**Background**

Vegetable and beet growers want to treat single weeds and leave the crop and bare soil dry. They need a tractor-mounted precision spot sprayer that finds weeds by itself while driving. The buyers are farms and contractors that run the machine with their own drivers and pay for its repairs. Planned volume is 250 machines a year.

**Goals**

- Cover a 6 m drill width in one pass.
- Work at 6 km/h, in wind and low sun.
- Wet a spot at most 80 mm across when spraying from 250 mm above the soil.
- Set the spraying height from the cab, from 200 to 350 mm.
- Carry 600 l of clean water, 300 l of mixture and two Euro containers (400 x 300 mm, 15 kg each).
- Let one person make it ready for the road without tools.
- Let the owner replace any single failed spray outlet with hand tools.
- Drop nothing that is raised if a hose bursts.

**Constraints**

- The tractor has front and rear linkages to ISO 730 category 2: lower pins 28 mm on a span of 825 mm, top pin 25.4 mm, 610 mm higher.
- It offers a 540 rpm power take-off (ISO 500 type 1), oil at 180 bar through half-inch ISO 7241 A couplers, and 12 V, 10 A for road lamps only.
- The machine's own electrical system is 24 V, 1,500 W.
- Anything that rolls on the ground follows wheel tracks 1,600 to 1,800 mm apart.
- On the road: at most 3.0 m wide and 4.0 m high, carried over bumps of 3 g.
- Empty mass: at most 1,750 kg in all.
- Guards to ISO 4254-1.

## Design

## What 6 km/h and an 80 mm spot demand

At 6 km/h the soil passes at 1.67 m/s, so 60 mm goes by in 36 ms. One nozzle traversing a 2 m section would have to cross it in that time, at nearly 60 m/s. I therefore use a fixed row of nozzles, each with its own valve.

A 14° tip at 250 mm wets 2 x 250 x tan 7° = 61 mm. At a pitch of 40 mm, neighbouring spots overlap. Three modules of 52 nozzles give 156 x 40 = 6,240 mm.

The lenses sit 818 mm ahead of the nozzles, which leaves 0.49 s to see, decide and fire. A valve's 5 ms costs 8 mm of travel.

## Where the width and the liquid go

| Choice | Taken | Rejected, and why |
|---|---|---|
| Folding | Centre module and two wings | Two halves hinged at the middle stand 883 + 3,240 = 4,123 mm high, over the limit |
| Liquid | Tank cage on the front linkage | 900 kg over the rear modules would put about 550 kg on each rear wheel, rated 400 kg |
| Rear support | Lower links in front, two castors behind | Hung wholly on the linkage, nozzle height follows every pitch of the tractor |
| Cameras | Two boxes per module | One box, 855 mm above the soil, would need a 101° view; two need 63° each |

The rear unit weighs an estimated 1,265 kg, with its centre 1.49 m behind the lower pins and the castor axles 2.94 m behind. Each castor bears 1,265 x 1.49 / 2.94 / 2 = 320 kg. The rear top link's pin floats ±30 mm in slots, so the tractor does not fix the pitch. Lifted, the unit pulls on that link with 1,265 x 9.81 x 1.49 / 0.61 = 30 kN.

## Folding a 270 kg wing

A wing with hood and spray bar weighs an estimated 270 kg, 1.18 m from its hinge: 3.1 kN m when level. A 63 mm cylinder at 120 bar pushes 37 kN. Its lever is 169 mm with the wing level and 138 mm with it upright, giving 6.3 and 5.1 kN m. The tractor's 180 bar leaves reserve, and a relief stops raising at 150 bar.

One cylinder works on the front beam. If that 50.8 x 127 x 5 mm beam took the whole moment, it would see about 65 MPa. The 35 mm hinge pins run in bronze bushes; 47 kN at 150 bar over 2 x 26 x 35 mm is 26 MPa.

The holding valve is bolted to the cylinder's own ports, with no hose between. A hand-set plunger locks the upright wing.

The hoods' sides lean in 230 mm. Folded, the wing hood's side then passes about 75 mm from the centre hood's top edge; upright sides would collide.

## A spray bar that rises 250 mm

Each bar is one extrusion: an 18.5 mm conduit, a flange for the guides and a duct for the valve leads. It slides on two 19 mm stainless rods, 800 mm apart, in acetal bushes. A 750 N screw actuator lifts about 18 kg (180 N), and its self-locking screw holds the height.

All tips together take 156 x 0.2 = 31 l/min; the pump gives 40.

## Power from one shaft

The power take-off turns the diaphragm pump directly, and the alternator by a 355:63 belt at about 3,040 rpm. The alternator is rated at 28 V x 70 A = 1,960 W. At an estimated peak of 90 N m, the shaft's 27 mm neck sees 23 MPa. The pump stands on rubber mounts, so the shaft can centre it.

## Pieces and processes at 250 a year

Laser flats and sawn tube need no dedicated tools. Only the bars (about 1,550 m a year) and the tanks justify a die or mould.

| Family | Material | Process | What it asks of the shape |
|---|---|---|---|
| Main frames, cage | S355 hollow section | Sawn, drilled, MIG welded, coated | Straight cuts, vent holes |
| Cheeks, lugs, link plates | S355 plate | Laser | Hinge and cylinder holes drilled in line after welding |
| Hitch, hinge and cylinder pins, input shaft | 42CrMo4 | Turned, milled | Flats on pin heads |
| Walls, cage panels, guards | S235 sheet | Laser, some bent | Brushed edges where hands reach |
| Hoods | 5052 aluminium, 2.28 mm | Laser, bent, TIG welded | Two halves, seam dressed |
| Spray bars | 6063-T6 | Extruded, drilled, tapped | One constant section |
| Vision housings | 6061-T6 | Milled in two set-ups | Open pockets, corners of 8 to 25 mm |
| Tanks | HDPE | Rotomoulded | Round edges, 8 mm wall |
| Skirts | EPDM, 3 mm | Cut flat | Slits from below |

Steel hoods of the same gauge would add some 60 kg each and use up nearly all the mass reserve.

Bought: cylinders, actuators, gas springs, wheels, pillow blocks, pumps, alternator, battery, valves, tips, cameras, computers, lashing cords and connectors.

## Cables and hoses across moving joints

One hybrid cable for power and Ethernet and one spray hose go to each module, with a slack loop under each wing hinge. Two multicore trunks hang from the vision boxes to each moving bar, where distribution boxes take the valve leads. Feed, return and power lines run along the tractor to bulkhead couplings on the headstock.

Three stop buttons on the machine, in series with one at the cab terminal, drop the contactor. Spray, lifts and oil flow stop, and the wings stay where they are.

## Building and repairing it

1. Weld and bore the hinge knuckles and cylinder forks, then weld the frames in jigs and coat them.
2. Press in bushes; fit cylinders, wings and shims.
3. Fit the centre walls, drive, power box, tail boards and castors.
4. Hang the finished spray bars, then fit vision boxes, cladding and hoods.
5. Build the front unit, lay the lines and test with water.

For service, a hood opens 70° on gas springs. Each valve unscrews from its own M10 port. The belt comes off over the shaft stub, and hitch pins come out by hand.

## Check against the brief

| Target | Verdict |
|---|---|
| 6 m pass | Met: 6,240 mm |
| 6 km/h; wind and sun | To be tested. Hoods and skirts shade the soil; skirts end 20 mm above it |
| Spot up to 80 mm at 250 mm | Met across, 61 mm; length along the track to be tested |
| Height 200 to 350 mm | Met: 150 to 400 mm |
| 600 l water | Met: about 625 l to the brim |
| 300 l mixture | Met: body 0.245 m³ and belly 0.07 m³ give about 315 l, which leaves 5% for foam. A body 130 mm lower would lose 35 l, at 0.27 m², and hold only 280 l |
| Containers | Met: the tray's rim stops sliding, but not jumping, so a hand-tightened lashing cord holds each down to two eyes on the cage floor. A 3 g bump loads its two legs with 15 x 9.81 x 3 / 2 = 221 N each, and the cord is rated 500 N |
| Road-ready without tools | Met: plungers, shock cords and lashing cords work by hand |
| Single outlet replaceable | Met: as a valve unscrews, its plug sweeps a radius of 23 mm, and the next valve's body begins 40 - 13 = 27 mm away |
| Burst hose | Met: holding valves and self-locking lifts |
| Linkages, shaft, oil, 12 V | Met by size: 28 mm pins for the 825 mm span, a 25.4 mm pin 610 mm higher, a six-spline 1 3/8 inch stub, half-inch couplers, and 150 of the 180 bar; the road lamps draw 24 W, or 2 A of the 10 |
| 24 V, 1,500 W | To be tested: the alternator is rated 1,960 W, but its output at 3,040 rpm must be measured |
| Wheel tracks | Met: clamps set 1,500 to 2,000 mm |
| 3.0 m wide | Missed until the fold is interlocked: about 2,800 mm with bars raised and skirts tied in, but 3,526 mm with skirts loose |
| 4.0 m high | Met: about 3,240 mm at working height, leaving 0.75 m for lifting |
| 3 g bumps | To be tested; estimated 225 MPa in the worst headstock weld. The cage's two lower hitch posts would see about 305 MPa with the other posts' 4 mm wall, too near S355's yield; their 8 mm wall has 44% more section modulus, for 305 / 1.44 = 212 MPa |
| 1,750 kg | Met on paper: the pieces sum to about 1,560 kg; to be weighed |
| ISO 4254-1 | Cone reaches 112 mm past the stub; to be inspected |

Of three weak spots, I accept the last two:

- **Loose skirts.** If the driver forgets to tie them, the folded machine is 2 x (900 + 863) = 3,526 mm wide and breaks the road limit. While both wings lie level, the folding oil must stay shut off until a switch at each skirt and the lifts' feedback report skirts in and bars up; a wing whose skirt slips loose aloft can still come down. This adds switches, leads and a relay. Where each tied-in batten comes to lie on its slack rubber, and so where a switch can sense it, has to be worked out on a trial wing.
- **Lowest bar setting.** At 150 mm the spots are 37 mm wide and leave 3 mm gaps. Full cover starts a little higher, below the 200 mm asked.
- **Castor tyres.** They run at 320 of 400 kg, so nothing heavy can be added at the tail.

I have yet to draw the skirt switches into the model that follows. They hold up its release, for safety.

design.py (build123d, millimetres) builds the pieces and their assembly, and ends with product, the parts list, where each made piece names the folder of its shop programs. Part 1 of 6:

FILE: design.py
"""Tractor-mounted precision spot sprayer: three hooded spraying modules on the rear linkage, a tank cage on the front linkage.

x is the driver's left, y points rearward, z up; y = 0 is the front face of the modules. The machine drives toward -y.
"""
import math
from collections import defaultdict
from contextlib import contextmanager
from functools import cache

from build123d import *


# ---- Stock. Sheet and plate; hollow sections as (width, height, wall)
GA16, GA13, GA11, PLATE_5, PLATE_6, PLATE_8, PLATE_10, PLATE_13 = 1.52, 2.28, 3.04, 4.76, 6.35, 7.94, 9.53, 12.7
RUBBER = 3
EDGE_BREAK = 0.3  # brushed on both sides of the sheet edges that a hand meets, before coating
FLAT_BAR = 15.875
CENTRE_BEAM, UPRIGHT, SIDE_BEAM, WING_BEAM = (76.2, 127, 9.53), (152.4, 76.2, 9.53), (50.8, 127, 9.53), (50.8, 127, 5)
POST_76, ARM_76, MAST_LEG, RAIL_102, SOCKET = (76.2, 76.2, 6.35), (50.8, 76.2, 5), (76.2, 50.8, 5), (50.8, 101.6, 3), (63.5, 63.5, 5.6)
TUBE_51, STEM, TUBE_38, TUBE_32, GUARD_RAIL = (50.8, 50.8, 4), (50.8, 50.8, 5), (38.1, 38.1, 3), (31.75, 31.75, 3), (31.75, 31.75, 2)
CLEAR = {3: 3.4, 4: 4.5, 5: 5.5, 6: 6.6, 8: 9, 10: 11, 12: 13.5, 14: 15.5, 16: 17}  # clearance holes by thread
RIVET_HOLE, PANEL_HOLE, PANEL_NUT, GLAND_HOLE, WIDE_HOLE, PILOT = 4.2, 22.4, 5, 20.4, 32.4, {4.2: 3.3}
NUT_HOLE, NUT_SINK, NUT_FOLD, NUT_THREAD = 9, 12, 1.6, 7  # countersunk M6 rivet nuts, in walls too thin to tap

# ---- Modules
DEPTH, FRAME_TOP = 1880, 845
MIDDLE, FRAME_LOW = DEPTH / 2, FRAME_TOP - WING_BEAM[1]
BEAM_Y, BEAM_Z = WING_BEAM[0] / 2, (FRAME_TOP + FRAME_LOW) / 2
NOZZLES, NOZZLE_PITCH = 52, 40
MODULE = NOZZLES * NOZZLE_PITCH
SKIRT_LOW, SKIRT_SLIT, SLIT_PITCH = 20, 175, 110

# ---- Centre frame
CENTRE_END = 740
CENTRE_FRONT, CENTRE_BACK = BEAM_Y - CENTRE_BEAM[0] / 2, BEAM_Y + CENTRE_BEAM[0] / 2
SILL_END, SILL_LOW = 1000, 240
SILL_TOP = SILL_LOW + POST_76[1]
SILL_Z = (SILL_LOW + SILL_TOP) / 2
UPRIGHT_X, BLOCK_BOLTS = 238, (600, 680)
CENTRE_INSIDE = CENTRE_END - WING_BEAM[0]
WALL_SEAM, WALL_END_TOP, WALL_END_SCREWS = 815, 640, (-55, 55)
WALL_END_X = (WALL_SEAM + SILL_END) / 2
CENTRE_WALL_SCREWS = [(s * UPRIGHT_X, z) for s in (-1, 1) for z in (480, 640)] + [(x, SILL_Z) for x in (-760, -380, 0, 380, 760)]
CENTRE_RAIL, CENTRE_RAIL_BOLTS = 1680, (-760, -380, 0, 380, 760)
SHORT_RAIL, SHORT_RAIL_X, SHORT_RAIL_BOLTS = 140, 970, (-45, 15)
SILL_BOLTS = [*CENTRE_RAIL_BOLTS, *(s * (SHORT_RAIL_X + x) for s in (-1, 1) for x in SHORT_RAIL_BOLTS)]
HOSE_PORTS, HOSE_HOLE = [(-110, 604), (-65, 640), (-20, 676)], 25.4
CABLE_PORTS, TAIL_PORT = [(x, 420) for x in (-550, -595, -640, -685)], (-700, 680)
RACK_X, RACK_TOP, RACK_NOTCHES, RACK_NOTCH = (430, 655), 1200, 4, (33, 50)

# ---- Wing hinge and fold cylinder
HINGE, FOLD = (900, 883), 90
KNUCKLE_R, CHEEK_INSET = 45, 8
BOSS_D, BOSS_L, BUSH_D, BUSH_L, BUSH_FLANGE, HINGE_PIN, HINGE_SHIM = 57.15, 70, 39, 26, 2, 35, 1
ROD_PIN, BASE_PIN, CYLINDER_PIN = (845, 677), (360, 476), 30  # the cylinder is shut with the wing level, and at full stroke with it upright
FOLD_STROKE, FOLD_EYE, FOLD_PORTS, FOLD_PORT_Z = 300, 35, (66, 412), 47.5
HOLDING_H, HOLDING_PORTS, HOLDING_REACH, LUG_ROOT = 30, (102, 132), 30, UPRIGHT_X + UPRIGHT[0] / 2 + PLATE_10
PIN_PLAY, PIN_HEAD, PIN_THREAD, KEEPER, KEEPER_PLAY = 0.1, 10, 34, (16, 36), 0.4
LINCH_HOLE, LINCH_AT, LINCH_END, LINCH_SWING = 8.5, 7, 15, 170  # for linch pins DIN 11023, 8 x 42
HEEL_X, STOP_Z, SWITCH_AT = 800, 765, (812, 824)  # the switch faces the heel cheek's upper edge, which leaves it before the wing has risen 4 degrees
STAY_FOOT, STAY_TIP, CATCH_FOOT, LOCK_W = (1350, 745), (1060, 1070), (495, 755), 70
CATCH_TIP = (HINGE[0] - (STAY_TIP[1] - HINGE[1]), HINGE[1] + (STAY_TIP[0] - HINGE[0]))  # where the folded stay's eye lies
LOCK_BOLTS, STAY_HOLE, STAY_SLOT = (0, 40, 80), 115, 16
PLUNGER_THREAD, PLUNGER_L, PLUNGER_PIN, PLUNGER_TRAVEL, PLUNGER_BLOCK = 24, 40, 16, 20, (50.8, 30)  # road locks and hood latches

# ---- Wing
WING_IN, WING_OUT, WING_TIP = 1000, 2990, 3240
WING_MID, WING_GAP = (WING_IN + WING_OUT) / 2, 8
LOW_Z = 470  # the lower frame and the guard rail
LOW_TOP, LOW_UNDER = LOW_Z + TUBE_32[1] / 2, LOW_Z - TUBE_32[1] / 2
LOW_Y = GA16 + TUBE_32[0] / 2
END_SLOPE = math.degrees(math.atan2(FRAME_LOW - LOW_TOP, WING_TIP - WING_OUT))
HANGERS, HANGER_SCREW_Z = (1040, 1800, 2340, 2870), 690
RAIL_FROM, RAIL_TO, RAIL_BOLTS = 1030, 3220, (1120, 1620, 2120, 2620, 3120)
END_STRIP_Z, END_STRIP_SCREWS = LOW_Z - 4, (-800, -400, 0, 400, 800)
END_PANEL_L, END_PANEL_SCREWS, DOME_AT = 362, (70, 270), (70, 690)
SKIRT_SEAM, SEAM_GAP, BATTEN_Z, BATTEN_W, BATTEN_PITCH = 2050, 2, 200, 20, 400
HEM_RIVETS, END_RIVETS = ([(k - (count - 1) / 2) * BATTEN_PITCH for k in range(count)] for count in (6, 5))
SKIRT_WASHER, CORD_AT = (4.3, 16, 1.2), 7
CORNER_LEG, CORNER_Z, CORNER_H = 55, 240, 416
CORNER_RIVETS = [CORNER_Z + (k - 1.5) * 120 for k in range(4)]
WALL_HANDLE_AT, WALL_HANDLE = (1210, 585), 160
BOARD_AT, BOARD, BOARD_EDGE = (1505, 598), (450, 212), 15
REFLECTOR, MARKER_AT, MARKER_PORT = (120, 110), (3050, 782), (2940, 660)

# ---- Hoods
HOOD_FRONT, HOOD_DEPTH, HOOD_LOW, HOOD_TOP = 10, 1720, 850, 1145
HOOD_RISE, HOOD_BACK, HOOD_SEAM = HOOD_TOP - HOOD_LOW, HOOD_FRONT + HOOD_DEPTH, 970
SIDE_INSET, END_INSET, HOOD_T, HOOD_R = 230, 80, GA13, 3
WING_HOOD, CENTRE_HOOD = 990, 840  # half widths at the foot
HOOD_HANDLE_AT, HOOD_HANDLE = (845, 1015), 90
RIB_IN, LIP_TO, LIP_IN, WING_LIP_R = 240, 1832, 100, 6
HOOD_PIVOT, HOOD_OPEN, HOOD_ARM, HOOD_LUG, HOOD_TAIL = (1838, 890), 70, (866, 919), (1837, 1873), (18, 34)
SPRING_EYE, SPRING_FOOT = (1648, 968), (1367, 765)
LATCH_Y, LATCH_Z, LATCH_PLAY, LATCH_HOLE, HOOK_Y = 33, FRAME_LOW - PLUNGER_BLOCK[0] / 2, 1.5, 34, 80

# ---- Spray bar and its lift
NOZZLE_Y, NOZZLE_Z, NOZZLE_RANGE = 1340, 250, (150, 400)
VALVE_L, TIP_L = 58, 27
BAR_Z = NOZZLE_Z + VALVE_L + TIP_L
BAR_L, BAR_W, BAR_H, BAR_BORE = MODULE - 6, 36, 42, 18.5
BAR_FLANGE, BAR_FLANGE_T, DUCT_TO, DUCT_H, DUCT_T = 60, 8, 50, 30, 3
NOZZLE_X = [(k - (NOZZLES - 1) / 2) * NOZZLE_PITCH for k in range(NOZZLES)]
DUCT_Y, VALVE_BOX, VALVE_BOX_SCREW = (BAR_W / 2 + DUCT_TO - DUCT_T) / 2, (210, 24, 20), 112
VALVE_BOXES, VALVE_PORTS, PORT_H = (190, 540, 880), [(k - 4.5) * 17 for k in range(10)], 6
INLET_X, BUFFER_X, SENSOR_X, FLUSH_X, FLUSH_Z, FLUSH_L = -200, -280, 200, 1000, 18, 66
GUIDE_X, GUIDE_Y, GUIDE_ROD, GUIDE_TUBE, GUIDE_WALL = 400, 1300, 19.05, 31.75, 3.5
GUIDE_SEAT, GUIDE_BUSH_L, GUIDE_FLANGE, GUIDE_TOP = 26, 30, 3, 830
GUIDE_BARB, GUIDE_BARB_AT, GUIDE_GROOVE = 26.7, 25, 27
LIFT = (NOZZLE_RANGE[0] - NOZZLE_Z, NOZZLE_RANGE[1] - NOZZLE_Z)
GUIDE_LOW = BAR_Z + BAR_H + LIFT[1]
GUIDE_ROD_L = GUIDE_TOP - LIFT[0] - BAR_Z - BAR_H
BAR_BEAM_Z, LIFT_Y, LIFT_CLOSED, LIFT_EYE = 755, 1355, 355, 19
LIFT_ROD_Z = BAR_Z + BAR_H + 40
LIFT_TOP_Z = LIFT_ROD_Z + LIFT_CLOSED + LIFT[1]
LIFT_SCREWS = ((42, -50), (42, -28))

# ---- Vision box
CAMERA_X, BOX_Y = MODULE / 4, 560
BOX, BOX_WALL, BOX_FLOOR, BOX_CORNER, POCKET_CORNER = (328, 158, 60), 14, 14, 8, 25
BOX_BOLT, CAVITY = (148, 63), (BOX[0] - 2 * BOX_WALL, BOX[1] - 2 * BOX_WALL)
LID_SCREWS = [(a * x, b * y) for x, y in ((154, 69), (77, 74.5)) for a in (-1, 1) for b in (-1, 1)] + [(s * x, s * y) for x, y in ((0, 74.5), (159.5, 0)) for s in (-1, 1)]
WINDOW_Y, WINDOW_PITCH, PANE, PANE_SEAT = -38, 104, (96, 65, 3), (97, 66, 3.2)
LAMP_POCKET, LENS_SLOT, LAMP_BOARD, LAMP_SCREW, LAMP_WIRE = (86, 56, 9), (86, 26), (82, 52), 34, (0, 21)
CAMERA_SCREW, COMPUTER_AT, COMPUTER_SCREW = 56, (-82, 24), 52
DRIVER_AT, DRIVER, DRIVER_HOLES, STANDOFF, PCB = (57, 26), (150, 70), (70, 29), 8, 1.6
DRIVER_PLUGS = {"supply": (-53, -27), "sensors": (-22, -28), "lift": (9, -27), "main valve": (26, -28), "lamp 1": (42, -28), "lamp 2": (55, -28), "flush valve": (69, 2),
                "valves": (21, 27), "strobe": (-14, 27), "computer": (-48, 27)}
SEAL, SEAL_GROOVE, SEAL_OUT = 3, (4, 2.3), 3.5  # the cord is squeezed 23%, and the lid closes on metal
SEAL_PATH = (CAVITY[0] + 2 * SEAL_OUT, CAVITY[1] + 2 * SEAL_OUT, POCKET_CORNER + SEAL_OUT)
TRUNK_SOCKET, SUPPLY_SOCKET, SIGNAL_SOCKET, SOCKET_L = (0, -30), (50, -30), (100, -42), 10  # a supply and a signal socket lie on each side of the trunk's
PLUG_Z, PLUG_END = 35, 2  # where the cables leave their plugs, from the middle of the lid
CAMERA_BEAM_Y = BOX_Y + BOX_BOLT[1]

# ---- Headstock and drive. Hitches: ISO 730 category 2
# Lifted, the rear unit pulls on the top link with 30 kN; the welds of headstock and centre frame then bear 75 MPa at most, and 225 on a bump of 3 g
LOWER_SPAN, LOWER_PIN, TOP_PIN, MAST_HEIGHT, TOP_GAP = 825, 28, 25.4, 610, 52
LINK_X, LINK_PIN = LOWER_SPAN / 2 + 22.5, (-605, 435)
LINK_OFF, LINK_SEAT, TOP_OFF, TOP_FLOAT = 90, (20, 150), 70, 30
MAST_Y, MAST_FOOT, MAST_HEAD = -445, 330, 45
DRAW_FRONT, DRAW_TOP, DRAW_PLATE = MAST_Y - POST_76[0] / 2, SILL_TOP + ARM_76[1], 130  # the beams end 120 behind the pins, and leave the hooks room
MAST_TOP = LINK_PIN[1] + MAST_HEIGHT - TOP_OFF - PLATE_10
MAST_SLOPE = math.degrees(math.atan2(MAST_TOP - DRAW_TOP, MAST_FOOT - MAST_HEAD))
TOP_PIN_Y, STAY_SLOPE = -485, 31
COUPLING_Y, OIL_COUPLINGS, FEED_COUPLING, RETURN_COUPLING = MAST_Y - MAST_LEG[0] / 2 - PLATE_5, ((-28, 890), (28, 890)), (60, 835), (0, 835)
PLATE_SOCKETS, COUPLING_NECK = {"Power socket": (-60, 835), "Light socket": (-165, 835), "Cab socket": (-140, 890)}, 30
ANTENNA_FOOT, ANTENNA_AT, RADAR_X, RADAR_SCREW = -252, (0, -205, 1270), -200, 55
DECK, DECK_Y = (910, 388), -210
DECK_TOP = DRAW_TOP + PLATE_10
PTO_Z, PTO_END, PTO_L, PTO_D = 600, -520, 360, 35  # stub: ISO 500 type 1, 1 3/8 inch, six splines
SPLINE_D, SPLINE_L, SPLINE_ROOT, SPLINE_FLOOR, RELIEF_D, RELIEF_L, LOCK_GROOVE = 34.8, 76, 14.1, 6.5, 27, 14, (38, 6.8, 29.4)
PUMP_SEAT, PUMP_SEAT_L = 25, 75
BEARINGS_Y, BEARING_H, BEARING_BOLTS, BELT_Y = (-322, -260), 47.6, 127, -376
PUMP_Y, PUMP_H, PUMP_BOLTS, STAND_W, STAND_L = -135, 100, (150, 136), 230, 54
BUFFER, BUFFER_PLATE, BUFFER_STUD, BUFFER_NUT = (40, 30), 2, 23, 8
COVER_Y, COVER_TOP, COVER_LEG, COVER_BACK, COVER_SLOT, COVER_SCREW_Z = (-347, -201), 665, 165, 140, 50, 512
PULLEY_D, ALTERNATOR_PULLEY, ALTERNATOR_AT, ALTERNATOR_EAR = 355, 63, (300, 545), 82
ALTERNATOR_Y, ALTERNATOR_FOOT, BRACKET_W, BELT_RIBS = -353, ((255, -313), (345, -313)), 170, (-6, 6)
GUARD_Y, GUARD_H, GUARD_DEPTH, GUARD_WIDTHS, GUARD_FOOT, GUARD_SCREWS = -400.5, 395, 170, (400, 195), 15, (50, 130)
CONE, CONE_SCREW = (190, 220, 230), 48  # it reaches 150 past the stub's groove, and overlaps the cardan shaft's guard by over 50, as ISO 4254-1 asks
BATTERY_AT, BATTERY_SCREW = (330, -112), 105
POWER_AT, POWER_BOX, POWER_UNITS, POWER_SCREW = (-350, -220), (200, 300, 140), (-95, 0, 95), 70
POWER_WALL, POWER_FLOOR, POWER_CORNER, POWER_SEAL, POWER_FEET = 4, 10, 40, 1.5, (60, 162)
POWER_TOP = POWER_BOX[2] + POWER_SEAL + POWER_WALL
MAIN_SWITCH_AT = (-60, -19)
POWER_GLANDS = [((k - 2.5) * 38, z) for z in (56, 96) for k in range(6)]

# ---- Castors, parking legs and tail boards
# The lower links carry the front, and the top link floats in its slots: each castor bears 320 kg. Their clamps set the track from 1500 to 2000
OUTRIGGER_X, WHEEL_BAR_Y, WHEEL_BAR_END, TRACK = 600, 2160, 1330, 1800
WHEEL_BAR_FRONT, WHEEL_BAR_BACK = WHEEL_BAR_Y - POST_76[0] / 2, WHEEL_BAR_Y + POST_76[0] / 2
CLAMP, CLAMP_BOLTS = (150, 130), (55, 45)
KINGPIN, STEM_D, CASTOR_BOSS, CASTOR_BUSH, CASTOR_FLANGE = 45, 53.975, (50, 70, 120, 1), 30, 2.5
SPACERS, SPACER_H, STEM_PLAY = 4, 40, 0.5  # rings above and below the boss set the height
KINGPIN_Y, KINGPIN_L = WHEEL_BAR_BACK + PLATE_13 + CASTOR_BOSS[1] / 2, CASTOR_BOSS[2] + 2 * CASTOR_FLANGE + SPACERS * SPACER_H + STEM_PLAY
KINGPIN_Z = BEAM_Z - (KINGPIN_L - STEM_PLAY) / 2
WHEEL_R, HUB_L, AXLE, TRAIL = 200, 90, 25, 90
FORK_GAP, FORK_TOP, FORK_Y = 124, 425, (-20, 80)
LEG_X, LEG_LIFT, LEG_TOP, LEG_FOOT, STEM_PIN, STEM_HOLE = LINK_X + ARM_76[0] / 2 + PLATE_10 + SOCKET[0] / 2, 240, 620, 100, 20, 21
STEM_PIN_Z = DRAW_TOP - DRAW_PLATE / 2
TAIL_AT, TAIL_BOARD, TAIL_BOLTS, JUNCTION_SCREW = (1230, 810), (282, 423), (-70, 70), 58
TAIL_LAMP_Z, TAIL_REFLECTOR_Z, TAIL_STOP_Z = 672, 865, 965

# ---- Tank cage, from the middle of its underside
CAGE_AT, CAGE = (0, -5800, 335), (1780, 1200, 750)
CAGE_X, CAGE_Y = (CAGE[0] - TUBE_51[0]) / 2, (CAGE[1] - TUBE_51[0]) / 2
CAGE_BASE, CAGE_RAIL = TUBE_51[1], CAGE[2] - RAIL_102[1]
CAGE_RAIL_Z, CAGE_IN = (CAGE_RAIL + CAGE[2]) / 2, CAGE[1] - 2 * TUBE_51[0]
CAGE_PIN_Z = LINK_PIN[1] - CAGE_AT[2]
TALL_POST, SIDE_RAIL_Z, LAMP_Z, BRACE_Z = 1450, 485, 610, (100, 595)
MIRROR_X, MIRROR_MAST, MIRROR_SPAN, MIRROR_RISE, MIRROR_YAW, MIRROR_ROD = 45, (660, 1545), 330, 130, 35, 12.7
MIRROR_BOLTS = (-30, 30)
LINK_POST, TOP_TAIL_Z = MAST_LEG, BRACE_Z[1] - 40  # the top link's plates run down this post to the brace
HITCH_POST = (*TUBE_51[:2], 8)  # carries a lower link; on a bump of 3 g it bears 212 MPa, where a 4 mm wall would bear 305
PANEL_Y, PANEL_Z = (-150, 596), (650, 1155)
PANEL_VALVES, PANEL_KNOBS, DISPLAY_AT = [(100, 1105), (320, 1105), (50, 690)], [(-10, 1065), (200, 1065), (165, 810), (-55, 755), (-55, 930)], (150, 950)
LOW_PANEL, LOW_VALVE, LOW_KNOB = (325, 6, 385), (375, 345), (400, 190)
GAUGE_PLATE, GAUGE_AT, TEST_PORT, FRONT_STOP = (335, 1170), (440, 1395), (440, 1260), (480, 1305)
FLOOR_X, VALVE_TAIL = (-20, 884), (36, 80)
CRATE, CRATE_X, CRATES = (300, 400), 690, ((-330, 320), (75, 170))  # Euro containers
LASHING, LASHING_EYE = 4, (162, 20)  # a crate's cord; its eyes from the crate's middle, and their height
DRAINS_X, DRAIN_Z = (-690, 290), 140
TRANSFER_AT, STRAINER_AT, FOOT_SCREW = (260, 400), (305, -80), 60
TEE_END, CHECK_SEAT, CHECK_L = 55, 15, 70

# ---- Tanks: (width, length, height, lean, corner, edge) above the shoulder, (width, length, depth) below it
TANK_WALL, TANK_BLEND, TANK_EDGE, TANK_SHOULDER, TANK_PLAY = 8, 12, 14, 18, 10
WATER_AT, WATER_UPPER, WATER_LOWER = (-470, -20), (690, 1000, 730, 1.5, 100, 75), (560, 870, 480)
WATER_CROWN, WATER_LID, WATER_LID_Y = (470, 780, 40), 400, -110
MIX_AT, MIX_UPPER, MIX_LOWER = (360, -120), (500, 840, 785, 3, 110, 55), (390, 730, 315)
MIX_POCKET, MIX_LID, MIX_LID_Y = (-300, -20, 380, 120), 300, 170
TAP_Z, TAP_STEM, STIR_Z, RINSE_AT, SUMP_Y, LEVEL_Y = -385, 58, 295, ((-30, -300), (-30, -70)), -260, (250, -190)
SUMP_FLAT, MIX_RISE, SPARE_PORT = 130, 120, (175, 70)
RETURN_AT, RETURN_PORT, STIR_JET, INNER_THREAD = (-90, 0), 34, (-300, -265), 16
LID_LAND = 30

X, Y, Z = Vector(1, 0, 0), Vector(0, 1, 0), Vector(0, 0, 1)
UP, DOWN = (Align.CENTER, Align.CENTER, Align.MIN), (Align.CENTER, Align.CENTER, Align.MAX)
SUB = Mode.SUBTRACT


# =============================================================== Features
def sin(angle):
    return math.sin(math.radians(angle))


def cos(angle):
    return math.cos(math.radians(angle))


def tan(angle):
    return math.tan(math.radians(angle))


def aim(at, way, across=None):
    """A place whose z axis points along way."""
    return Plane(at, x_dir=across, z_dir=way).location


def along(start, end, distance):
    return tuple(Vector(start) + (Vector(end) - Vector(start)).normalized() * distance)[:2]


def wrap(*corners):
    """A face whose outline runs anticlockwise through points (u, v) and round circles (u, v, radius); a negative radius is a hollow."""
    rings = [(Vector(c[0], c[1]), c[2] if len(c) > 2 else 0) for c in corners]
    lines = []
    for (a, ra), (b, rb) in zip(rings, rings[1:] + rings[:1]):
        turn = math.atan2((b - a).Y, (b - a).X) - math.acos((ra - rb) / (b - a).length)
        out = Vector(math.cos(turn), math.sin(turn))
        lines.append((a + out * ra, b + out * rb))
    edges = []
    for (a, b), (c, _) in zip(lines, lines[1:] + lines[:1]):
        edges.append(Edge.make_line(a, b))
        if (c - b).length > 1e-6:
            edges.append(Edge.make_tangent_arc(b, b - a, c))
    return Face(Wire(edges))


def strip(t, radius, *points):
    """The section of a bent sheet whose middle runs through the points."""
    points = [Vector(p) for p in points]
    lefts = [Z.cross((b - a).normalized()) for a, b in zip(points, points[1:])]
    right, left = [tuple(points[0] - lefts[0] * t / 2)[:2]], [tuple(points[0] + lefts[0] * t / 2)[:2]]
    for corner, a, b in zip(points[1:], lefts, lefts[1:]):
        reach = math.copysign(radius + t / 2, a.cross(b).Z)
        centre = corner + (a + b) * (reach / (1 + a.dot(b)))
        right.append((centre.X, centre.Y, reach + t / 2))
        left.append((centre.X, centre.Y, t / 2 - reach))
    right.append(tuple(points[-1] - lefts[-1] * t / 2)[:2])
    left.append(tuple(points[-1] + lefts[-1] * t / 2)[:2])
    return wrap(*right, *reversed(left))


def box_outline(u0, v0, u1, v1, r=3):
    return wrap((u0 + r, v0 + r, r), (u1 - r, v0 + r, r), (u1 - r, v1 - r, r), (u0 + r, v1 - r, r))


def hollow(size, plane):
    """A hollow section about the origin of the plane."""
    w, h, wall = size
    with BuildSketch() as section:
        RectangleRounded(w, h, 1.5 * wall)
        RectangleRounded(w - 2 * wall, h - 2 * wall, 0.5 * wall, mode=SUB)
    return plane * section.sketch


def holes(d, way, depth, points):
    """Holes from each point along way. A hole at a thread's major diameter is tapped."""
    add([Solid.make_cylinder(d / 2, depth + 1, Plane(Vector(p) - way, z_dir=way)) for p in points], mode=SUB)


def nut_holes(way, wall, points):
    """Countersunk holes for rivet nuts."""
    holes(NUT_HOLE, way, wall + 1, points)
    add([Solid.make_cone(NUT_SINK / 2, NUT_HOLE / 2, (NUT_SINK - NUT_HOLE) / 2, Plane(p, z_dir=way)) for p in points], mode=SUB)


def through(d, plane, points, reach=30):
    """Holes through a plate that lies about the plane, at its (u, v) points."""
    holes(d, plane.z_dir, 2 * reach, [plane.from_local_coords((*p, -reach)) for p in points])


def barrel(d, length, at=(0, 0, 0), way=Z, mode=Mode.ADD):
    add(Solid.make_cylinder(d / 2, length, Plane(at, z_dir=way)), mode=mode)


def block(x, y, z, mode=Mode.ADD):
    """A box between pairs of coordinates."""
    add(Solid.make_box(x[1] - x[0], y[1] - y[0], z[1] - z[0], Plane((x[0], y[0], z[0]))), mode=mode)


def hexagon(flats, z0, z1, mode=Mode.ADD):
    r = flats / math.sqrt(3)
    add(Solid.extrude(Face(Wire.make_polygon([(r * cos(a), r * sin(a), z0) for a in range(0, 360, 60)])), Z * (z1 - z0)), mode=mode)


def lathe_section(*points):
    """Half the section of a round piece about z, from (diameter, z) points."""
    return Face(Wire.make_polygon([(d / 2, 0, z) for d, z in points]))


def mitre(at, outward):
    split(bisect_by=Plane(at, z_dir=outward), keep=Keep.BOTTOM)


def bend(edge, span, angle, t, radius):
    """Bends a sheet about the y axis of the plane `edge`, toward its -z if the angle is positive. Gives the plane of the flange."""
    pivot = -radius if angle > 0 else t + radius
    corners = [edge.from_local_coords((0, v, w)) for v, w in ((span[0], 0), (span[1], 0), (span[1], t), (span[0], t))]
    add(Solid.revolve(Face(Wire.make_polygon(corners)), abs(angle), Axis(edge.from_local_coords((0, 0, pivot)), edge.y_dir * math.copysign(1, angle))))
    return Plane(edge.location * Pos(0, 0, pivot) * Rot(0, angle, 0) * Pos(0, 0, -pivot))


def flange(edge, span, length, t, radius):
    """A square flange of that flat length. Gives its plane."""
    plane = bend(edge, span, 90, t, radius)
    extrude(plane * wrap((0, span[0]), (length, span[0]), (length, span[1]), (0, span[1])), t, dir=plane.z_dir)
    return plane


def break_edges(sheet, t, size, below=math.inf):
    """Chamfers both sides of a sheet's long cut faces, up to the height `below`. Size 0 leaves them as the laser cuts them."""
    across = lambda edge: abs(edge.length - t) < 1e-3
    cut = [face for face in sheet.faces() if face.area > 100 * t and face.center().Z < below and any(map(across, face.edges()))]
    if size:
        chamfer([edge for face in cut for edge in face.edges() if not across(edge)], size)


# =============================================================== Centre frame
def make_centre_beam():
    with BuildPart() as beam:
        extrude(hollow(CENTRE_BEAM, Plane.YZ), CENTRE_END, both=True)
        holes(9, Z, 11, [(0, 0, -CENTRE_BEAM[1] / 2)])  # vent
    return beam.part


def make_beam_cap():
    with BuildPart() as cap:
        Box(FLAT_BAR, CENTRE_BEAM[0] - CENTRE_BEAM[2], CENTRE_BEAM[1] - CENTRE_BEAM[2])
        through(16, Plane.YZ, [(0, STOP_Z - BEAM_Z)])
    return cap.part


def make_sill():
    wall = [x for x, z in CENTRE_WALL_SCREWS if z == SILL_Z] + [s * WALL_END_X + x for s in (-1, 1) for x in WALL_END_SCREWS]
    with BuildPart() as sill:
        extrude(hollow(POST_76, Plane.YZ), SILL_END, both=True)
        holes(6, Y, 8, [(x, -POST_76[0] / 2, 0) for x in SILL_BOLTS])
        holes(6, -Y, 8, [(x, POST_76[0] / 2, 0) for x in wall])
    return sill.part


def make_upright():
    with BuildPart() as upright:
        extrude(hollow(UPRIGHT, Plane.XY), FRAME_LOW - SILL_TOP)
        holes(6, Y, 11, [(0, -UPRIGHT[1] / 2, z - SILL_TOP) for z in BLOCK_BOLTS])
        holes(6, -Y, 11, [(0, UPRIGHT[1] / 2, z - SILL_TOP) for x, z in CENTRE_WALL_SCREWS if x == UPRIGHT_X])
    return upright.part


def make_outer_cheek():
    low, top = FRAME_LOW + CHEEK_INSET, FRAME_TOP - CHEEK_INSET
    with BuildPart() as cheek:
        extrude(Plane.XZ * wrap((480, low + 5, 5), (770, low + 15, 15), (*HINGE, KNUCKLE_R), (780, top + 30, -30), (480, top - 5, 5)), PLATE_10 / 2, both=True)
        through(HINGE_PIN, Plane.XZ, [HINGE])
        through(8, Plane.XZ, [along(CATCH_FOOT, CATCH_TIP, s) for s in LOCK_BOLTS])
    return cheek.part


def make_inner_cheek():
    low, top = FRAME_LOW, FRAME_TOP
    with BuildPart() as cheek:
        extrude(Plane.XZ * wrap((625, low + 5, 5), (770, low + 15, 15), (*HINGE, KNUCKLE_R), (846, top + 10, -10), (625, top - 5, 5)), PLATE_10 / 2, both=True)
        through(HINGE_PIN, Plane.XZ, [HINGE])
        through(12, Plane.XZ, [SWITCH_AT])
    return cheek.part


def make_centre_side_beam():
    with BuildPart() as beam:
        extrude(hollow(SIDE_BEAM, Plane.XZ), MIDDLE - CENTRE_BACK - PLATE_10, both=True)
        holes(6, -Z, 11, [(0, y, SIDE_BEAM[1] / 2) for y in END_STRIP_SCREWS])
    return beam.part


def make_cylinder_lug():
    reach = BASE_PIN[0] - LUG_ROOT
    with BuildPart() as lug:
        extrude(Plane.XZ * wrap((-reach, -50), (0, 0, 32), (-reach, 50)), PLATE_10 / 2, both=True)
        through(CYLINDER_PIN, Plane.XZ, [(0, 0)])
    return lug.part


def make_lug_seat():
    """It joins a cylinder's two lugs, and spreads their load over the upright."""
    with BuildPart() as seat:
        with BuildSketch(Plane.YZ):
            RectangleRounded(UPRIGHT[1] - 2, 120, 4)
        extrude(amount=-PLATE_10)
    return seat.part


def make_pin_keeper():
    """It lies against a flat of a pin's head, which is at x = 0, so that the pin turns neither in its fork nor with its nut."""
    with BuildPart() as keeper:
        extrude(box_outline(0, -KEEPER[1] / 2, KEEPER[0], KEEPER[1] / 2, 2), -PLATE_10)
    return keeper.part


def make_hose_rack(edge=EDGE_BREAK):
    """The uncoupled hoses hang in its notches. It shares the bolts of the left lock catch."""
    left, right = RACK_X
    with BuildPart() as rack:
        with BuildSketch(Plane.XZ):
            add(wrap((*CATCH_FOOT, 32), (right - 25, 1010, 20), (right - 8, RACK_TOP - 8, 8), (left + 8, RACK_TOP - 8, 8), (left + 8, 900, 8)))
            with Locations(((left + right) / 2, RACK_TOP)):
                with GridLocations(RACK_NOTCH[0] + 18, 0, RACK_NOTCHES, 1):
                    SlotOverall(2 * RACK_NOTCH[1], RACK_NOTCH[0], rotation=90, mode=SUB)
        extrude(amount=PLATE_5 / 2, both=True)
        break_edges(rack, PLATE_5, edge)
        through(CLEAR[8], Plane.XZ, [along(CATCH_FOOT, CATCH_TIP, s) for s in LOCK_BOLTS])
    return rack.part


def camera_beam(inside, offset):
    """It spans a module between its side beams; offset is from its middle to that of the spray bar."""
    with BuildPart() as beam:
        extrude(hollow(TUBE_51, Plane.YZ), inside, both=True)
        for d, side in ((CLEAR[6], 1), (12, -1)):  # the screws' heads pass the lower wall
            holes(d, -Z * side, 5, [(offset + a * CAMERA_X + b * BOX_BOLT[0], 0, side * TUBE_51[1] / 2) for a in (-1, 1) for b in (-1, 1)])
    return beam.part


def bar_beam(inside, offset):
    with BuildPart() as beam:
        extrude(hollow(TUBE_51, Plane.YZ), inside, both=True)
        through(32, Plane.XY, [(offset + s * GUIDE_X, 0) for s in (-1, 1)])
        holes(6.6, Z, 5, [(offset, 0, -TUBE_51[1] / 2)])  # vent
    return beam.part


def make_centre_camera_beam():
    return camera_beam(CENTRE_INSIDE, 0)


def make_centre_bar_beam():
    return bar_beam(CENTRE_INSIDE, 0)


def make_wing_camera_beam():
    return camera_beam(WING_OUT - WING_BEAM[0] - WING_MID, MODULE - WING_MID)


def make_wing_bar_beam():
    return bar_beam(WING_OUT - WING_BEAM[0] - WING_MID, MODULE - WING_MID)


def make_guide_tube():
    length = GUIDE_TOP - GUIDE_LOW - 2 * GUIDE_FLANGE
    with BuildPart() as tube:
        Cylinder(GUIDE_TUBE / 2, length, align=UP)
        Cylinder(GUIDE_TUBE / 2 - GUIDE_WALL, length, align=UP, mode=SUB)
        for z, way in ((0, Z), (length, -Z)):  # bush seats with a lead-in, and a groove for the barb
            with Locations(aim((0, 0, z), way)):
                Cylinder(GUIDE_SEAT / 2, GUIDE_BUSH_L + 2, align=UP, mode=SUB)
                Cone(GUIDE_SEAT / 2 + 0.5, GUIDE_SEAT / 2, 0.5, align=UP, mode=SUB)
            barrel(GUIDE_GROOVE, GUIDE_BUSH_L + 2.3 - GUIDE_BARB_AT, Z * z + way * (GUIDE_BARB_AT - 0.3), way, SUB)
    return tube.part


def make_lift_post():
    foot = BAR_BEAM_Z + TUBE_51[1] / 2
    with BuildPart() as post:
        extrude(Plane.YZ * wrap((GUIDE_Y - 20, foot), (GUIDE_Y + 20, foot), (GUIDE_Y + 28, LIFT_TOP_Z - 20, -8), (LIFT_Y, LIFT_TOP_Z, 12), (GUIDE_Y, LIFT_TOP_Z + 15, 20)), PLATE_8 / 2, both=True)
        through(8, Plane.YZ, [(LIFT_Y, LIFT_TOP_Z)])
    return post.part


def make_spring_lug():
    root = GUIDE_Y + TUBE_51[0] / 2
    with BuildPart() as lug:
        extrude(Plane.YZ * wrap((root, BAR_BEAM_Z - 20), (*SPRING_FOOT, 12), (root, BAR_BEAM_Z + 20)), PLATE_6 / 2, both=True)
        through(6, Plane.YZ, [SPRING_FOOT])
    return lug.part


def make_hood_lug():
    with BuildPart() as lug:
        extrude(Plane.YZ * wrap((HOOD_LUG[0], FRAME_TOP), (HOOD_LUG[1], FRAME_TOP), (*HOOD_PIVOT, 17)), PLATE_10 / 2, both=True)
        through(10, Plane.YZ, [HOOD_PIVOT])
    return lug.part


def make_latch_block():
    with BuildPart() as seat:
        Box(PLUNGER_BLOCK[0], *PLUNGER_BLOCK, align=UP)
        holes(PLUNGER_THREAD, Z, PLUNGER_BLOCK[1], [(0, 0, 0)])  # M24 x 2
    return seat.part


# =============================================================== Headstock
def make_draw_beam():
    with BuildPart() as beam:
        extrude(hollow(ARM_76, Plane.XZ), (CENTRE_BACK - DRAW_FRONT) / 2, both=True)
    return beam.part


def make_draw_plate(edge=EDGE_BREAK):
    """It stiffens a draw beam, and is half of a rear lower link's clevis, which is open below for the hook."""
    low, end = DRAW_TOP - DRAW_PLATE, CENTRE_BACK - 15
    with BuildPart() as plate:
        extrude(Plane.YZ * wrap((*LINK_PIN, 45), (DRAW_FRONT, low + 30, 30), (-260, low + 30, 30), (-60, SILL_TOP - 30, -30), (end - 5, SILL_TOP + 5, 5), (end - 5, DRAW_TOP - 5, 5),
                                (DECK_Y - DECK[1] / 2 - 10, DRAW_TOP + 60, -60)), PLATE_10 / 2, both=True)
        break_edges(plate, PLATE_10, edge)
        through(LOWER_PIN + 0.3, Plane.YZ, [LINK_PIN])
    return plate.part


def make_draw_cross_tube():
    with BuildPart() as tube:
        extrude(hollow(POST_76, Plane.YZ), LINK_X - ARM_76[0] / 2 - PLATE_10, both=True)
        holes(9, Z, 8, [(0, 0, -POST_76[1] / 2)])  # vent
        holes(6, Y, 8, [(RADAR_X + s * RADAR_SCREW, -POST_76[0] / 2, 0) for s in (-1, 1)])
    return tube.part


def make_link_plate():
    """Half of a front lower link's clevis; the pin is at the origin."""
    under = -LINK_OFF - 45
    with BuildPart() as plate:
        extrude(Plane.YZ * wrap((-LINK_SEAT[0], under + 10, 10), (LINK_SEAT[1] - 10, under + 10, 10), (LINK_SEAT[1] - 10, -LINK_OFF, 10), (0, 0, 42)), PLATE_10 / 2, both=True)
        through(LOWER_PIN + 0.3, Plane.YZ, [(0, 0)])
    return plate.part


def make_top_link_plate(edge=EDGE_BREAK):
    """Half of the front top link's clevis; the pin is at the origin, and y points down. It spans the rear rail, and leads the pull into the post and the brace."""
    top, end = (CAGE_PIN_Z + MAST_HEIGHT - z for z in (CAGE[2], TOP_TAIL_Z))
    with BuildPart() as plate:
        extrude(Plane.YZ * wrap((top, -TOP_OFF), (end, -TOP_OFF), (end - 10, 10 - TOP_OFF, 10), (0, 0, 36)), PLATE_10 / 2, both=True)
        break_edges(plate, PLATE_10, edge)
        through(TOP_PIN + 0.3, Plane.YZ, [(0, 0)])
    return plate.part


def make_mast_plate():
    """Half of the rear top link's clevis. The pin floats in the slot while the castors run, and pulls on its front end when the unit is lifted."""
    with BuildPart() as plate:
        with BuildSketch(Plane.YZ):
            add(wrap((-38, -TOP_OFF), (195, -TOP_OFF), (187, 20 - TOP_OFF, 8), (TOP_FLOAT, 0, 36), (-TOP_FLOAT, 0, 36)))
            SlotOverall(2 * TOP_FLOAT + TOP_PIN - PIN_PLAY, TOP_PIN + 0.3, mode=SUB)
        extrude(amount=PLATE_10 / 2, both=True)
    return plate.part


def slanted(size, length, slope, first, last):
    """A tube along x that will rise by slope; each end is cut "level" or "plumb"."""
    normals = {"level": Vector(sin(slope), 0, cos(slope)), "plumb": Vector(cos(slope), 0, -sin(slope))}
    with BuildPart() as tube:
        extrude(hollow(size, Plane.YZ), length / 2 + 100, both=True)
        mitre((-length / 2, 0, 0), -normals[first])
        mitre((length / 2, 0, 0), normals[last])
    return tube.part


def make_mast_leg():
    with BuildPart() as leg:
        add(slanted(MAST_LEG, (MAST_TOP - DRAW_TOP) / sin(MAST_SLOPE), MAST_SLOPE, "level", "level"))
        holes(6.6, Z, 7, [(-250, 0, -MAST_LEG[1] / 2)])  # vent
    return leg.part


def make_mast_stay():
    with BuildPart() as stay:
        add(slanted(POST_76, (MAST_TOP - BEAM_Z) / sin(STAY_SLOPE), STAY_SLOPE, "plumb", "level"))
        holes(6.6, Z, 8, [(-110, 0, -POST_76[1] / 2)])  # vent
    return stay.part


def make_mast_cap():
    with BuildPart() as cap:
        extrude(wrap((-75, TOP_PIN_Y - 45, 10), (75, TOP_PIN_Y - 45, 10), (75, MAST_Y + 38, 10), (38, -245, 10), (-38, -245, 10), (-75, MAST_Y + 38, 10)), PLATE_10)
    return cap.part


def make_antenna_bracket():
    """It holds the antenna above the hoods."""
    _, y, z = ANTENNA_AT
    with BuildPart() as bracket:
        extrude(Plane.YZ * strip(PLATE_6, 10, (ANTENNA_FOOT, MAST_TOP + PLATE_10), (ANTENNA_FOOT, z - PLATE_6 / 2), (y + 35, z - PLATE_6 / 2)), 32, both=True)
        through(PANEL_HOLE, Plane.XY.offset(z), [(0, y)])
    return bracket.part


def make_coupling_plate(edge=EDGE_BREAK):
    half = lambda z: MAST_HEAD + (MAST_TOP - z) / tan(MAST_SLOPE) + 80
    with BuildPart() as plate:
        extrude(Plane.XZ * wrap((-half(812), 812, 6), (half(812), 812, 6), (half(915), 915, 6), (-half(915), 915, 6)), PLATE_5 / 2, both=True)
        break_edges(plate, PLATE_5, edge)
        through(PANEL_HOLE, Plane.XZ, [*OIL_COUPLINGS, FEED_COUPLING, *PLATE_SOCKETS.values()])
        through(WIDE_HOLE, Plane.XZ, [RETURN_COUPLING])
    return plate.part


def four(x, y):
    return [(a * x, b * y) for a in (-1, 1) for b in (-1, 1)]


def deck_screws():
    """Where the deck is tapped: thread, then (x, y)."""
    left, right = GUARD_WIDTHS
    return {8: [*ALTERNATOR_FOOT],
            6: [(x, GUARD_Y + s) for x in (left + GUARD_FOOT, -right - GUARD_FOOT) for s in GUARD_SCREWS] + [(BATTERY_AT[0] + s * BATTERY_SCREW, BATTERY_AT[1]) for s in (-1, 1)]
            + [(POWER_AT[0] + x, POWER_AT[1] + y) for x, y in four(*POWER_FEET)]}


def make_deck():
    with BuildPart() as deck:
        with BuildSketch():
            with Locations((0, DECK_Y)):
                RectangleRounded(*DECK, 10)
            add(box_outline(50 - MAST_FOOT, MAST_Y, MAST_FOOT - 50, DECK_Y, 10))  # a tongue between the mast's legs
        extrude(amount=PLATE_10)
        for thread, points in deck_screws().items():
            through(thread, Plane.XY, points)
    return deck.part


def stand(height, length, hole, bolts):
    half = (STAND_W - PLATE_8) / 2
    with BuildPart() as channel:
        extrude(Plane.XZ * strip(PLATE_8, 12, (-half, 0), (-half, height - PLATE_8 / 2), (half, height - PLATE_8 / 2), (half, 0)), length / 2, both=True)
        through(hole, Plane.XY.offset(height), bolts)
    return channel.part


def make_bearing_stand():
    with BuildPart() as channel:
        add(stand(PTO_Z - BEARING_H - DECK_TOP, STAND_L, CLEAR[14], [(s * BEARING_BOLTS / 2, 0) for s in (-1, 1)]))
        through(6, Plane.YZ, [(0, COVER_SCREW_Z - DECK_TOP)], STAND_W)
    return channel.part


def pump_bolts():
    return [(a * PUMP_BOLTS[0] / 2, b * PUMP_BOLTS[1] / 2) for a in (-1, 1) for b in (-1, 1)]


def make_pump_stand():
    return stand(PTO_Z - PUMP_H - BUFFER[1] - DECK_TOP, 180, CLEAR[10], pump_bolts())  # wide holes let the pump find the shaft


def make_shaft_cover():
    """It closes over the bearings, the shaft and the pump's hub, from the belt shield to the pump's face."""
    t, r, half, (front, back) = GA16, 2, STAND_W / 2, COVER_Y
    with BuildPart() as cover:
        block((r - half, half - r), (front, back - r), (COVER_TOP, COVER_TOP + t))
        for s in (-1, 1):
            flange(Plane((s * (half - r), 0, COVER_TOP), X * s, Z), sorted((s * front, s * (back - r - 1))), COVER_LEG, t, r)
        flange(Plane((0, back - r, COVER_TOP), Y, Z), (r + 1 - half, half - r - 1), COVER_BACK, t, r)
        with BuildSketch(Plane.XZ.offset(-back)):
            SlotCenterPoint((0, PTO_Z - COVER_BACK / 2), (0, PTO_Z), COVER_SLOT)
        extrude(amount=2 * t, both=True, mode=SUB)
        through(CLEAR[6], Plane.YZ, [(y, COVER_SCREW_Z) for y in BEARINGS_Y], STAND_W)
    return cover.part


def make_belt_shield():
    """It closes the belt guard behind the pulley, round the alternator's bracket; the origin is on the deck under the shaft."""
    left, right, top = GUARD_WIDTHS[0] - 3, 3 - GUARD_WIDTHS[1], GUARD_H - 3
    edge, over = ALTERNATOR_AT[0] - BRACKET_W / 2, ALTERNATOR_AT[1] - DECK_TOP + ALTERNATOR_EAR + 16
    with BuildPart() as shield:
        extrude(Plane.XZ * wrap((right, 0), (edge - 15, 0), (edge - 15, 22), (edge + 4, 22), (edge + 9, over - 5, -5), (left - 5, over + 5, 5), (left - 5, top - 5, 5), (right + 5, top - 5, 5)), GA11 / 2, both=True)
        through(PTO_D + 7, Plane.XZ, [(0, PTO_Z - DECK_TOP)])
    return shield.part


def pto_section():
    journal, seat, shoulder, step = PTO_D - 0.02, PUMP_SEAT - 0.02, SPLINE_L + RELIEF_L, PTO_L - PUMP_SEAT_L
    return [(0, 0), (SPLINE_D - 4, 0), (SPLINE_D, 2), (SPLINE_D, SPLINE_L), (RELIEF_D, SPLINE_L), (RELIEF_D, shoulder),
            (journal - 2, shoulder), (journal, shoulder + 1), (journal, step - 1), (journal - 2, step), (seat, step), (seat, PTO_L - 1), (seat - 2, PTO_L), (0, PTO_L)]


def make_pto_shaft():
    """The splined end is at z = 0."""
    with BuildPart() as shaft:
        revolve(lathe_section(*pto_section()), Axis.Z)
        z, radius, floor = LOCK_GROOVE
        with Locations((0, 0, z)):  # the round groove for the yoke's locking pin
            Torus(floor / 2 + radius, radius, mode=SUB)
        with BuildSketch():
            with PolarLocations(0, 6, start_angle=30):
                Polygon((SPLINE_ROOT, -SPLINE_FLOOR / 2), (SPLINE_ROOT + 6, -SPLINE_FLOOR / 2 - 6 * tan(30)), (SPLINE_ROOT + 6, SPLINE_FLOOR / 2 + 6 * tan(30)), (SPLINE_ROOT, SPLINE_FLOOR / 2), align=None)
        extrude(amount=SPLINE_L, mode=SUB)
        for z, width, length, floor in keyways():
            with BuildSketch(Plane((0, floor, z), x_dir=Z, z_dir=Y)):
                SlotOverall(length, width)
            extrude(amount=10, mode=SUB)
    return shaft.part


def keyways():
    """DIN 6885 keyways of the pulley and the pump: place along the shaft, width, length, floor from the axis."""
    return [(BELT_Y - PTO_END, 10, 36, PTO_D / 2 - 5), (PTO_L - 28, 8, 40, PUMP_SEAT / 2 - 4)]


def make_alternator_bracket():
    """The alternator's axis is the y axis, and its front face is y = 0."""
    foot = DECK_TOP - ALTERNATOR_AT[1]
    with BuildPart() as bracket:
        extrude(Plane.YZ * strip(PLATE_6, 10, (-PLATE_6 / 2, ALTERNATOR_EAR + 18), (-PLATE_6 / 2, foot + PLATE_6 / 2), (62, foot + PLATE_6 / 2)), BRACKET_W / 2, both=True)
        through(80, Plane.XZ, [(0, 0)])
        through(CLEAR[10], Plane.XZ, [(0, s * ALTERNATOR_EAR) for s in (-1, 1)])
        with BuildSketch(Plane.XY.offset(foot)):  # slots that tension the belt
            with Locations([(x - ALTERNATOR_AT[0], y - ALTERNATOR_Y) for x, y in ALTERNATOR_FOOT]):
                SlotCenterToCenter(24, CLEAR[8])
        extrude(amount=PLATE_6, mode=SUB)
    return bracket.part


def guard(width, hand):
    """Half of the belt guard; the origin is on the deck under the shaft, on the inside of the front wall."""
    t, r = GA16, 2
    with BuildPart() as half:
        block(sorted((hand * 0.5, hand * (width - r))), (-t, 0), (0, GUARD_H - r))
        flange(Plane((0, 0, GUARD_H - r), Z, -Y), sorted((-hand * 0.5, -hand * (width - r - 1))), GUARD_DEPTH, t, r)
        side = flange(Plane((hand * (width - r), 0, 0), X * hand, -Y), sorted((hand * (r + t), hand * (GUARD_H - r - 1))), GUARD_DEPTH, t, r)
        foot = bend(Plane((hand * width, r, r + t), -Z, side.z_dir), sorted((hand * 10, hand * GUARD_DEPTH)), -90, t, r)
        extrude(foot * box_outline(0, min(hand * 10, hand * GUARD_DEPTH), GUARD_FOOT + 5, max(hand * 10, hand * GUARD_DEPTH), 0), t, dir=foot.z_dir)
        through(60, Plane.XZ, [(0, PTO_Z - DECK_TOP)])
        through(PILOT[4.2], Plane.XZ, [(hand * CONE_SCREW, PTO_Z - DECK_TOP + s * CONE_SCREW) for s in (-1, 1)])
        through(CLEAR[6], Plane.XY, [(hand * (width + GUARD_FOOT), s) for s in GUARD_SCREWS], 5)
    return half.part


def make_left_guard():
    return guard(GUARD_WIDTHS[0], 1)


def make_right_guard():
    return guard(GUARD_WIDTHS[1], -1)

# =============================================================== Castors, parking legs, tail boards and pins
OUTRIGGER_ROOT = DEPTH - CENTRE_FRONT + PLATE_10


def make_outrigger():
    with BuildPart() as tube:
        extrude(hollow(ARM_76, Plane.XZ), (WHEEL_BAR_FRONT - OUTRIGGER_ROOT) / 2, both=True)
        holes(6.6, Z, 7, [(0, 0, -ARM_76[1] / 2)])  # vent
    return tube.part


def make_wheel_bar():
    with BuildPart() as bar:
        extrude(hollow(POST_76, Plane.YZ), WHEEL_BAR_END, both=True)
        holes(8, -Y, 8, [(s * TAIL_AT[0] + x, POST_76[0] / 2, 0) for s in (-1, 1) for x in TAIL_BOLTS])
        holes(6, -Z, 8, [(s * JUNCTION_SCREW, 0, POST_76[1] / 2) for s in (-1, 1)])
    return bar.part


def make_clamp_plate():
    with BuildPart() as plate:
        with BuildSketch(Plane.XZ):
            RectangleRounded(*CLAMP, 8)
        extrude(amount=PLATE_13 / 2, both=True)
        through(CLEAR[12], Plane.XZ, four(*CLAMP_BOLTS))
    return plate.part


def make_tail_board(edge=EDGE_BREAK):
    """A warning board of 282 x 423; x = 0 is its middle."""
    with BuildPart() as board:
        with BuildSketch(Plane.XZ):
            with Locations((0, TAIL_AT[1])):
                RectangleRounded(*TAIL_BOARD, 12)
        extrude(amount=GA11 / 2, both=True)
        break_edges(board, GA11, edge)
        through(CLEAR[8], Plane.XZ, [(x, BEAM_Z) for x in TAIL_BOLTS])
        through(PANEL_HOLE, Plane.XZ, [(0, TAIL_LAMP_Z), (0, TAIL_STOP_Z)])
    return board.part


def make_stem_socket():
    with BuildPart() as socket:
        extrude(hollow(SOCKET, Plane.XY), DRAW_PLATE / 2, both=True)
        through(STEM_HOLE, Plane.XZ, [(0, 0)], 40)
    return socket.part


def make_parking_leg():
    """Drawn raised; pinned in its upper hole, it stands on the ground."""
    foot = LEG_LIFT + PLATE_10
    with BuildPart() as leg:
        extrude(hollow(STEM, Plane.XY), LEG_TOP - foot)
        through(STEM_HOLE, Plane.XZ, [(0, STEM_PIN_Z + k * LEG_LIFT - foot) for k in (0, 1)])
    return leg.part


def make_parking_foot():
    with BuildPart() as foot:
        with BuildSketch():
            RectangleRounded(LEG_FOOT, LEG_FOOT, 10)
        extrude(amount=PLATE_10)
        through(CLEAR[10], Plane.XY, [(0, 0)])  # drain
    return foot.part


def wheel_stem_section():
    shoulder, journal = KINGPIN_Z - FORK_TOP, KINGPIN - PIN_PLAY
    end = shoulder + KINGPIN_L
    return [(0, 0), (STEM_D, 0), (STEM_D, shoulder), (journal, shoulder), (journal, end - 1), (journal - 2, end), (0, end)]


def make_wheel_stem():
    """The castor's kingpin; it passes through the crown, and is welded on both sides."""
    with BuildPart() as stem:
        revolve(lathe_section(*wheel_stem_section()), Axis.Z)
        holes(20, -Z, 40, [(0, 0, wheel_stem_section()[-1][1])])
    return stem.part


def make_fork_crown():
    half = FORK_GAP / 2 + PLATE_10 + 8
    with BuildPart() as crown:
        extrude(box_outline(-half, -50, half, FORK_Y[1] + 10, 8), PLATE_13)
        through(STEM_D + 0.2, Plane.XY, [(0, 0)])
    return crown.part


def make_fork_leg():
    with BuildPart() as leg:
        extrude(Plane.YZ * wrap((0, 0, 32), *[(y - TRAIL, FORK_TOP - WHEEL_R) for y in FORK_Y[::-1]]), PLATE_10 / 2, both=True)
        through(AXLE + 0.3, Plane.YZ, [(0, 0)])
    return leg.part


def threaded_pin_section(d, grip, thread, head, flats):
    """A headed pin whose nut closes on its shoulder, clear of the fork; the head's underside is z = 0."""
    end, shank, relief = grip + PIN_THREAD, d - PIN_PLAY, thread - 4
    return [(0, -PIN_HEAD), (head - 2, -PIN_HEAD), (head, 1 - PIN_HEAD), (head, 0), (shank, 0), (shank, grip - 1), (shank - 2, grip), (relief, grip), (relief, grip + 6),
            (thread, grip + 6), (thread, end - 2), (relief, end), (0, end)]


def headed_pin(section, head, flats):
    """Two flats on the head take the keeper, and a spanner."""
    with BuildPart() as pin:
        revolve(lathe_section(*section), Axis.Z)
        for s in (-1, 1):
            block(sorted((s * flats / 2, s * head)), (-head, head), (-PIN_HEAD, 0), SUB)
    return pin.part


def threaded_pin(*sizes):
    return headed_pin(threaded_pin_section(*sizes), *sizes[-2:])


def hitch_pin_section(d, grip, head, flats):
    """A headed pin with a tapered point, which is pulled by hand; the head's underside is z = 0."""
    end, shank = grip + LINCH_AT + LINCH_END, d - PIN_PLAY
    return [(0, -PIN_HEAD), (head - 2, -PIN_HEAD), (head, 1 - PIN_HEAD), (head, 0), (shank, 0), (shank, end - 5), (shank - 4, end), (0, end)]


def hitch_pin(*sizes):
    with BuildPart() as pin:
        add(headed_pin(hitch_pin_section(*sizes), *sizes[-2:]))
        through(LINCH_HOLE, Plane.YZ, [(0, sizes[1] + LINCH_AT)])
    return pin.part


AXLE_SIZES = (AXLE + 0.05, FORK_GAP + 2 * PLATE_10 + 0.1, 20, 36, 30)
STEM_PIN_SIZES = (STEM_PIN, SOCKET[0], 30, 24)
HINGE_PIN_SIZES = (HINGE_PIN, CENTRE_BEAM[0] + 2 * PLATE_10 + 0.2, 24, 48, 41)
CYLINDER_PIN_SIZES = (CYLINDER_PIN, WING_BEAM[0] + 2 * PLATE_10 + 0.2, 20, 40, 34)
LOWER_PIN_SIZES = (LOWER_PIN, ARM_76[0] + 2 * PLATE_10, 40, 34)
TOP_PIN_SIZES = (TOP_PIN, TOP_GAP + 2 * PLATE_10, 36, 30)


def make_lower_link_pin():
    return hitch_pin(*LOWER_PIN_SIZES)


def make_top_link_pin():
    return hitch_pin(*TOP_PIN_SIZES)


def make_stem_pin():
    return hitch_pin(*STEM_PIN_SIZES)


def make_wheel_axle():
    return threaded_pin(*AXLE_SIZES)


def sleeve_section(bore, d, length, edge=0.5):
    return [(bore + 2 * edge, 0), (d - 2 * edge, 0), (d, edge), (d, length - edge), (d - 2 * edge, length), (bore + 2 * edge, length), (bore, length - edge), (bore, edge)]


def sleeve(*sizes):
    with BuildPart() as ring:
        revolve(lathe_section(*sleeve_section(*sizes)), Axis.Z)
    return ring.part


AXLE_SPACER = (AXLE + 0.3, 34, (FORK_GAP - HUB_L) / 2 - 0.1)
EYE_SPACER = (CYLINDER_PIN + 0.3, 44, (WING_BEAM[0] - FOLD_EYE) / 2 - 0.4)
HEIGHT_SPACER = (KINGPIN + 0.3, 57, SPACER_H)
HINGE_BOSS = (BUSH_D, BOSS_D - 0.15, BOSS_L, 1)


def make_axle_spacer():
    return sleeve(*AXLE_SPACER)


def make_height_spacer():
    return sleeve(*HEIGHT_SPACER)


def greased_boss(bore, d, length, edge):
    with BuildPart() as boss:
        add(sleeve(bore, d, length, edge))
        holes(6, -X, 12, [(d / 2, 0, length / 2)])  # grease nipple
    return boss.part


def make_castor_boss():
    return greased_boss(*CASTOR_BOSS)


# =============================================================== Wings
def make_hinge_pin():
    return threaded_pin(*HINGE_PIN_SIZES)


def make_cylinder_pin():
    return threaded_pin(*CYLINDER_PIN_SIZES)


def make_eye_spacer():
    return sleeve(*EYE_SPACER)


def make_hinge_boss():
    return greased_boss(*HINGE_BOSS)


def make_wing_beam():
    with BuildPart() as beam:
        extrude(hollow(WING_BEAM, Plane.YZ), WING_OUT - WING_IN)
        mitre((WING_OUT - WING_IN - BEAM_Y, 0, 0), (1, 1, 0))
    return beam.part


def make_wing_end_beam():
    with BuildPart() as beam:
        extrude(hollow(WING_BEAM, Plane.XZ), MIDDLE, both=True)
        for s in (-1, 1):
            mitre((0, s * (MIDDLE - BEAM_Y), 0), (-1, s, 0))
    return beam.part


def make_wing_root_beam():
    with BuildPart() as beam:
        extrude(hollow(WING_BEAM, Plane.XZ), MIDDLE - WING_BEAM[0] - PLATE_10, both=True)
        holes(9, Z, 6, [(0, 0, -WING_BEAM[1] / 2)])  # vent
    return beam.part


def make_lever_cheek():
    low, top = FRAME_LOW, FRAME_TOP
    with BuildPart() as cheek:
        extrude(Plane.XZ * wrap((*ROD_PIN, 42), (995, low - 60, -60), (1385, low + 10, 10), (1385, top - 10, 10), (1010, top + 20, -20), (*HINGE, KNUCKLE_R)), PLATE_10 / 2, both=True)
        through(BOSS_D + 0.15, Plane.XZ, [HINGE])
        through(CYLINDER_PIN, Plane.XZ, [ROD_PIN])
        through(8, Plane.XZ, [along(STAY_FOOT, STAY_TIP, s) for s in LOCK_BOLTS])
    return cheek.part


def make_heel_cheek():
    low, top = FRAME_LOW, FRAME_TOP
    with BuildPart() as cheek:
        extrude(Plane.XZ * wrap((HEEL_X + 5, low + 5, 5), (1190, low + 10, 10), (1190, top - 10, 10), (1010, top + 20, -20), (*HINGE, KNUCKLE_R), (HEEL_X + 5, 815, 5)), PLATE_10 / 2, both=True)
        through(BOSS_D + 0.15, Plane.XZ, [HINGE])
    return cheek.part


def make_heel_plate():
    with BuildPart() as plate:
        Box(FLAT_BAR, WING_BEAM[0], 80)
    return plate.part


def lock_bar(foot, tip, eye, edge):
    length = math.dist(foot, tip)
    with BuildPart() as bar:
        with BuildSketch(Plane.XZ):
            with Locations((length / 2 + 8, 0)):
                RectangleRounded(length + 44, LOCK_W, 6)
        extrude(amount=PLATE_10 / 2, both=True)
        break_edges(bar, PLATE_10, edge)
        through(CLEAR[8], Plane.XZ, [(s, 0) for s in LOCK_BOLTS])
        through(eye, Plane.XZ, [(length, 0)])
    return bar.part
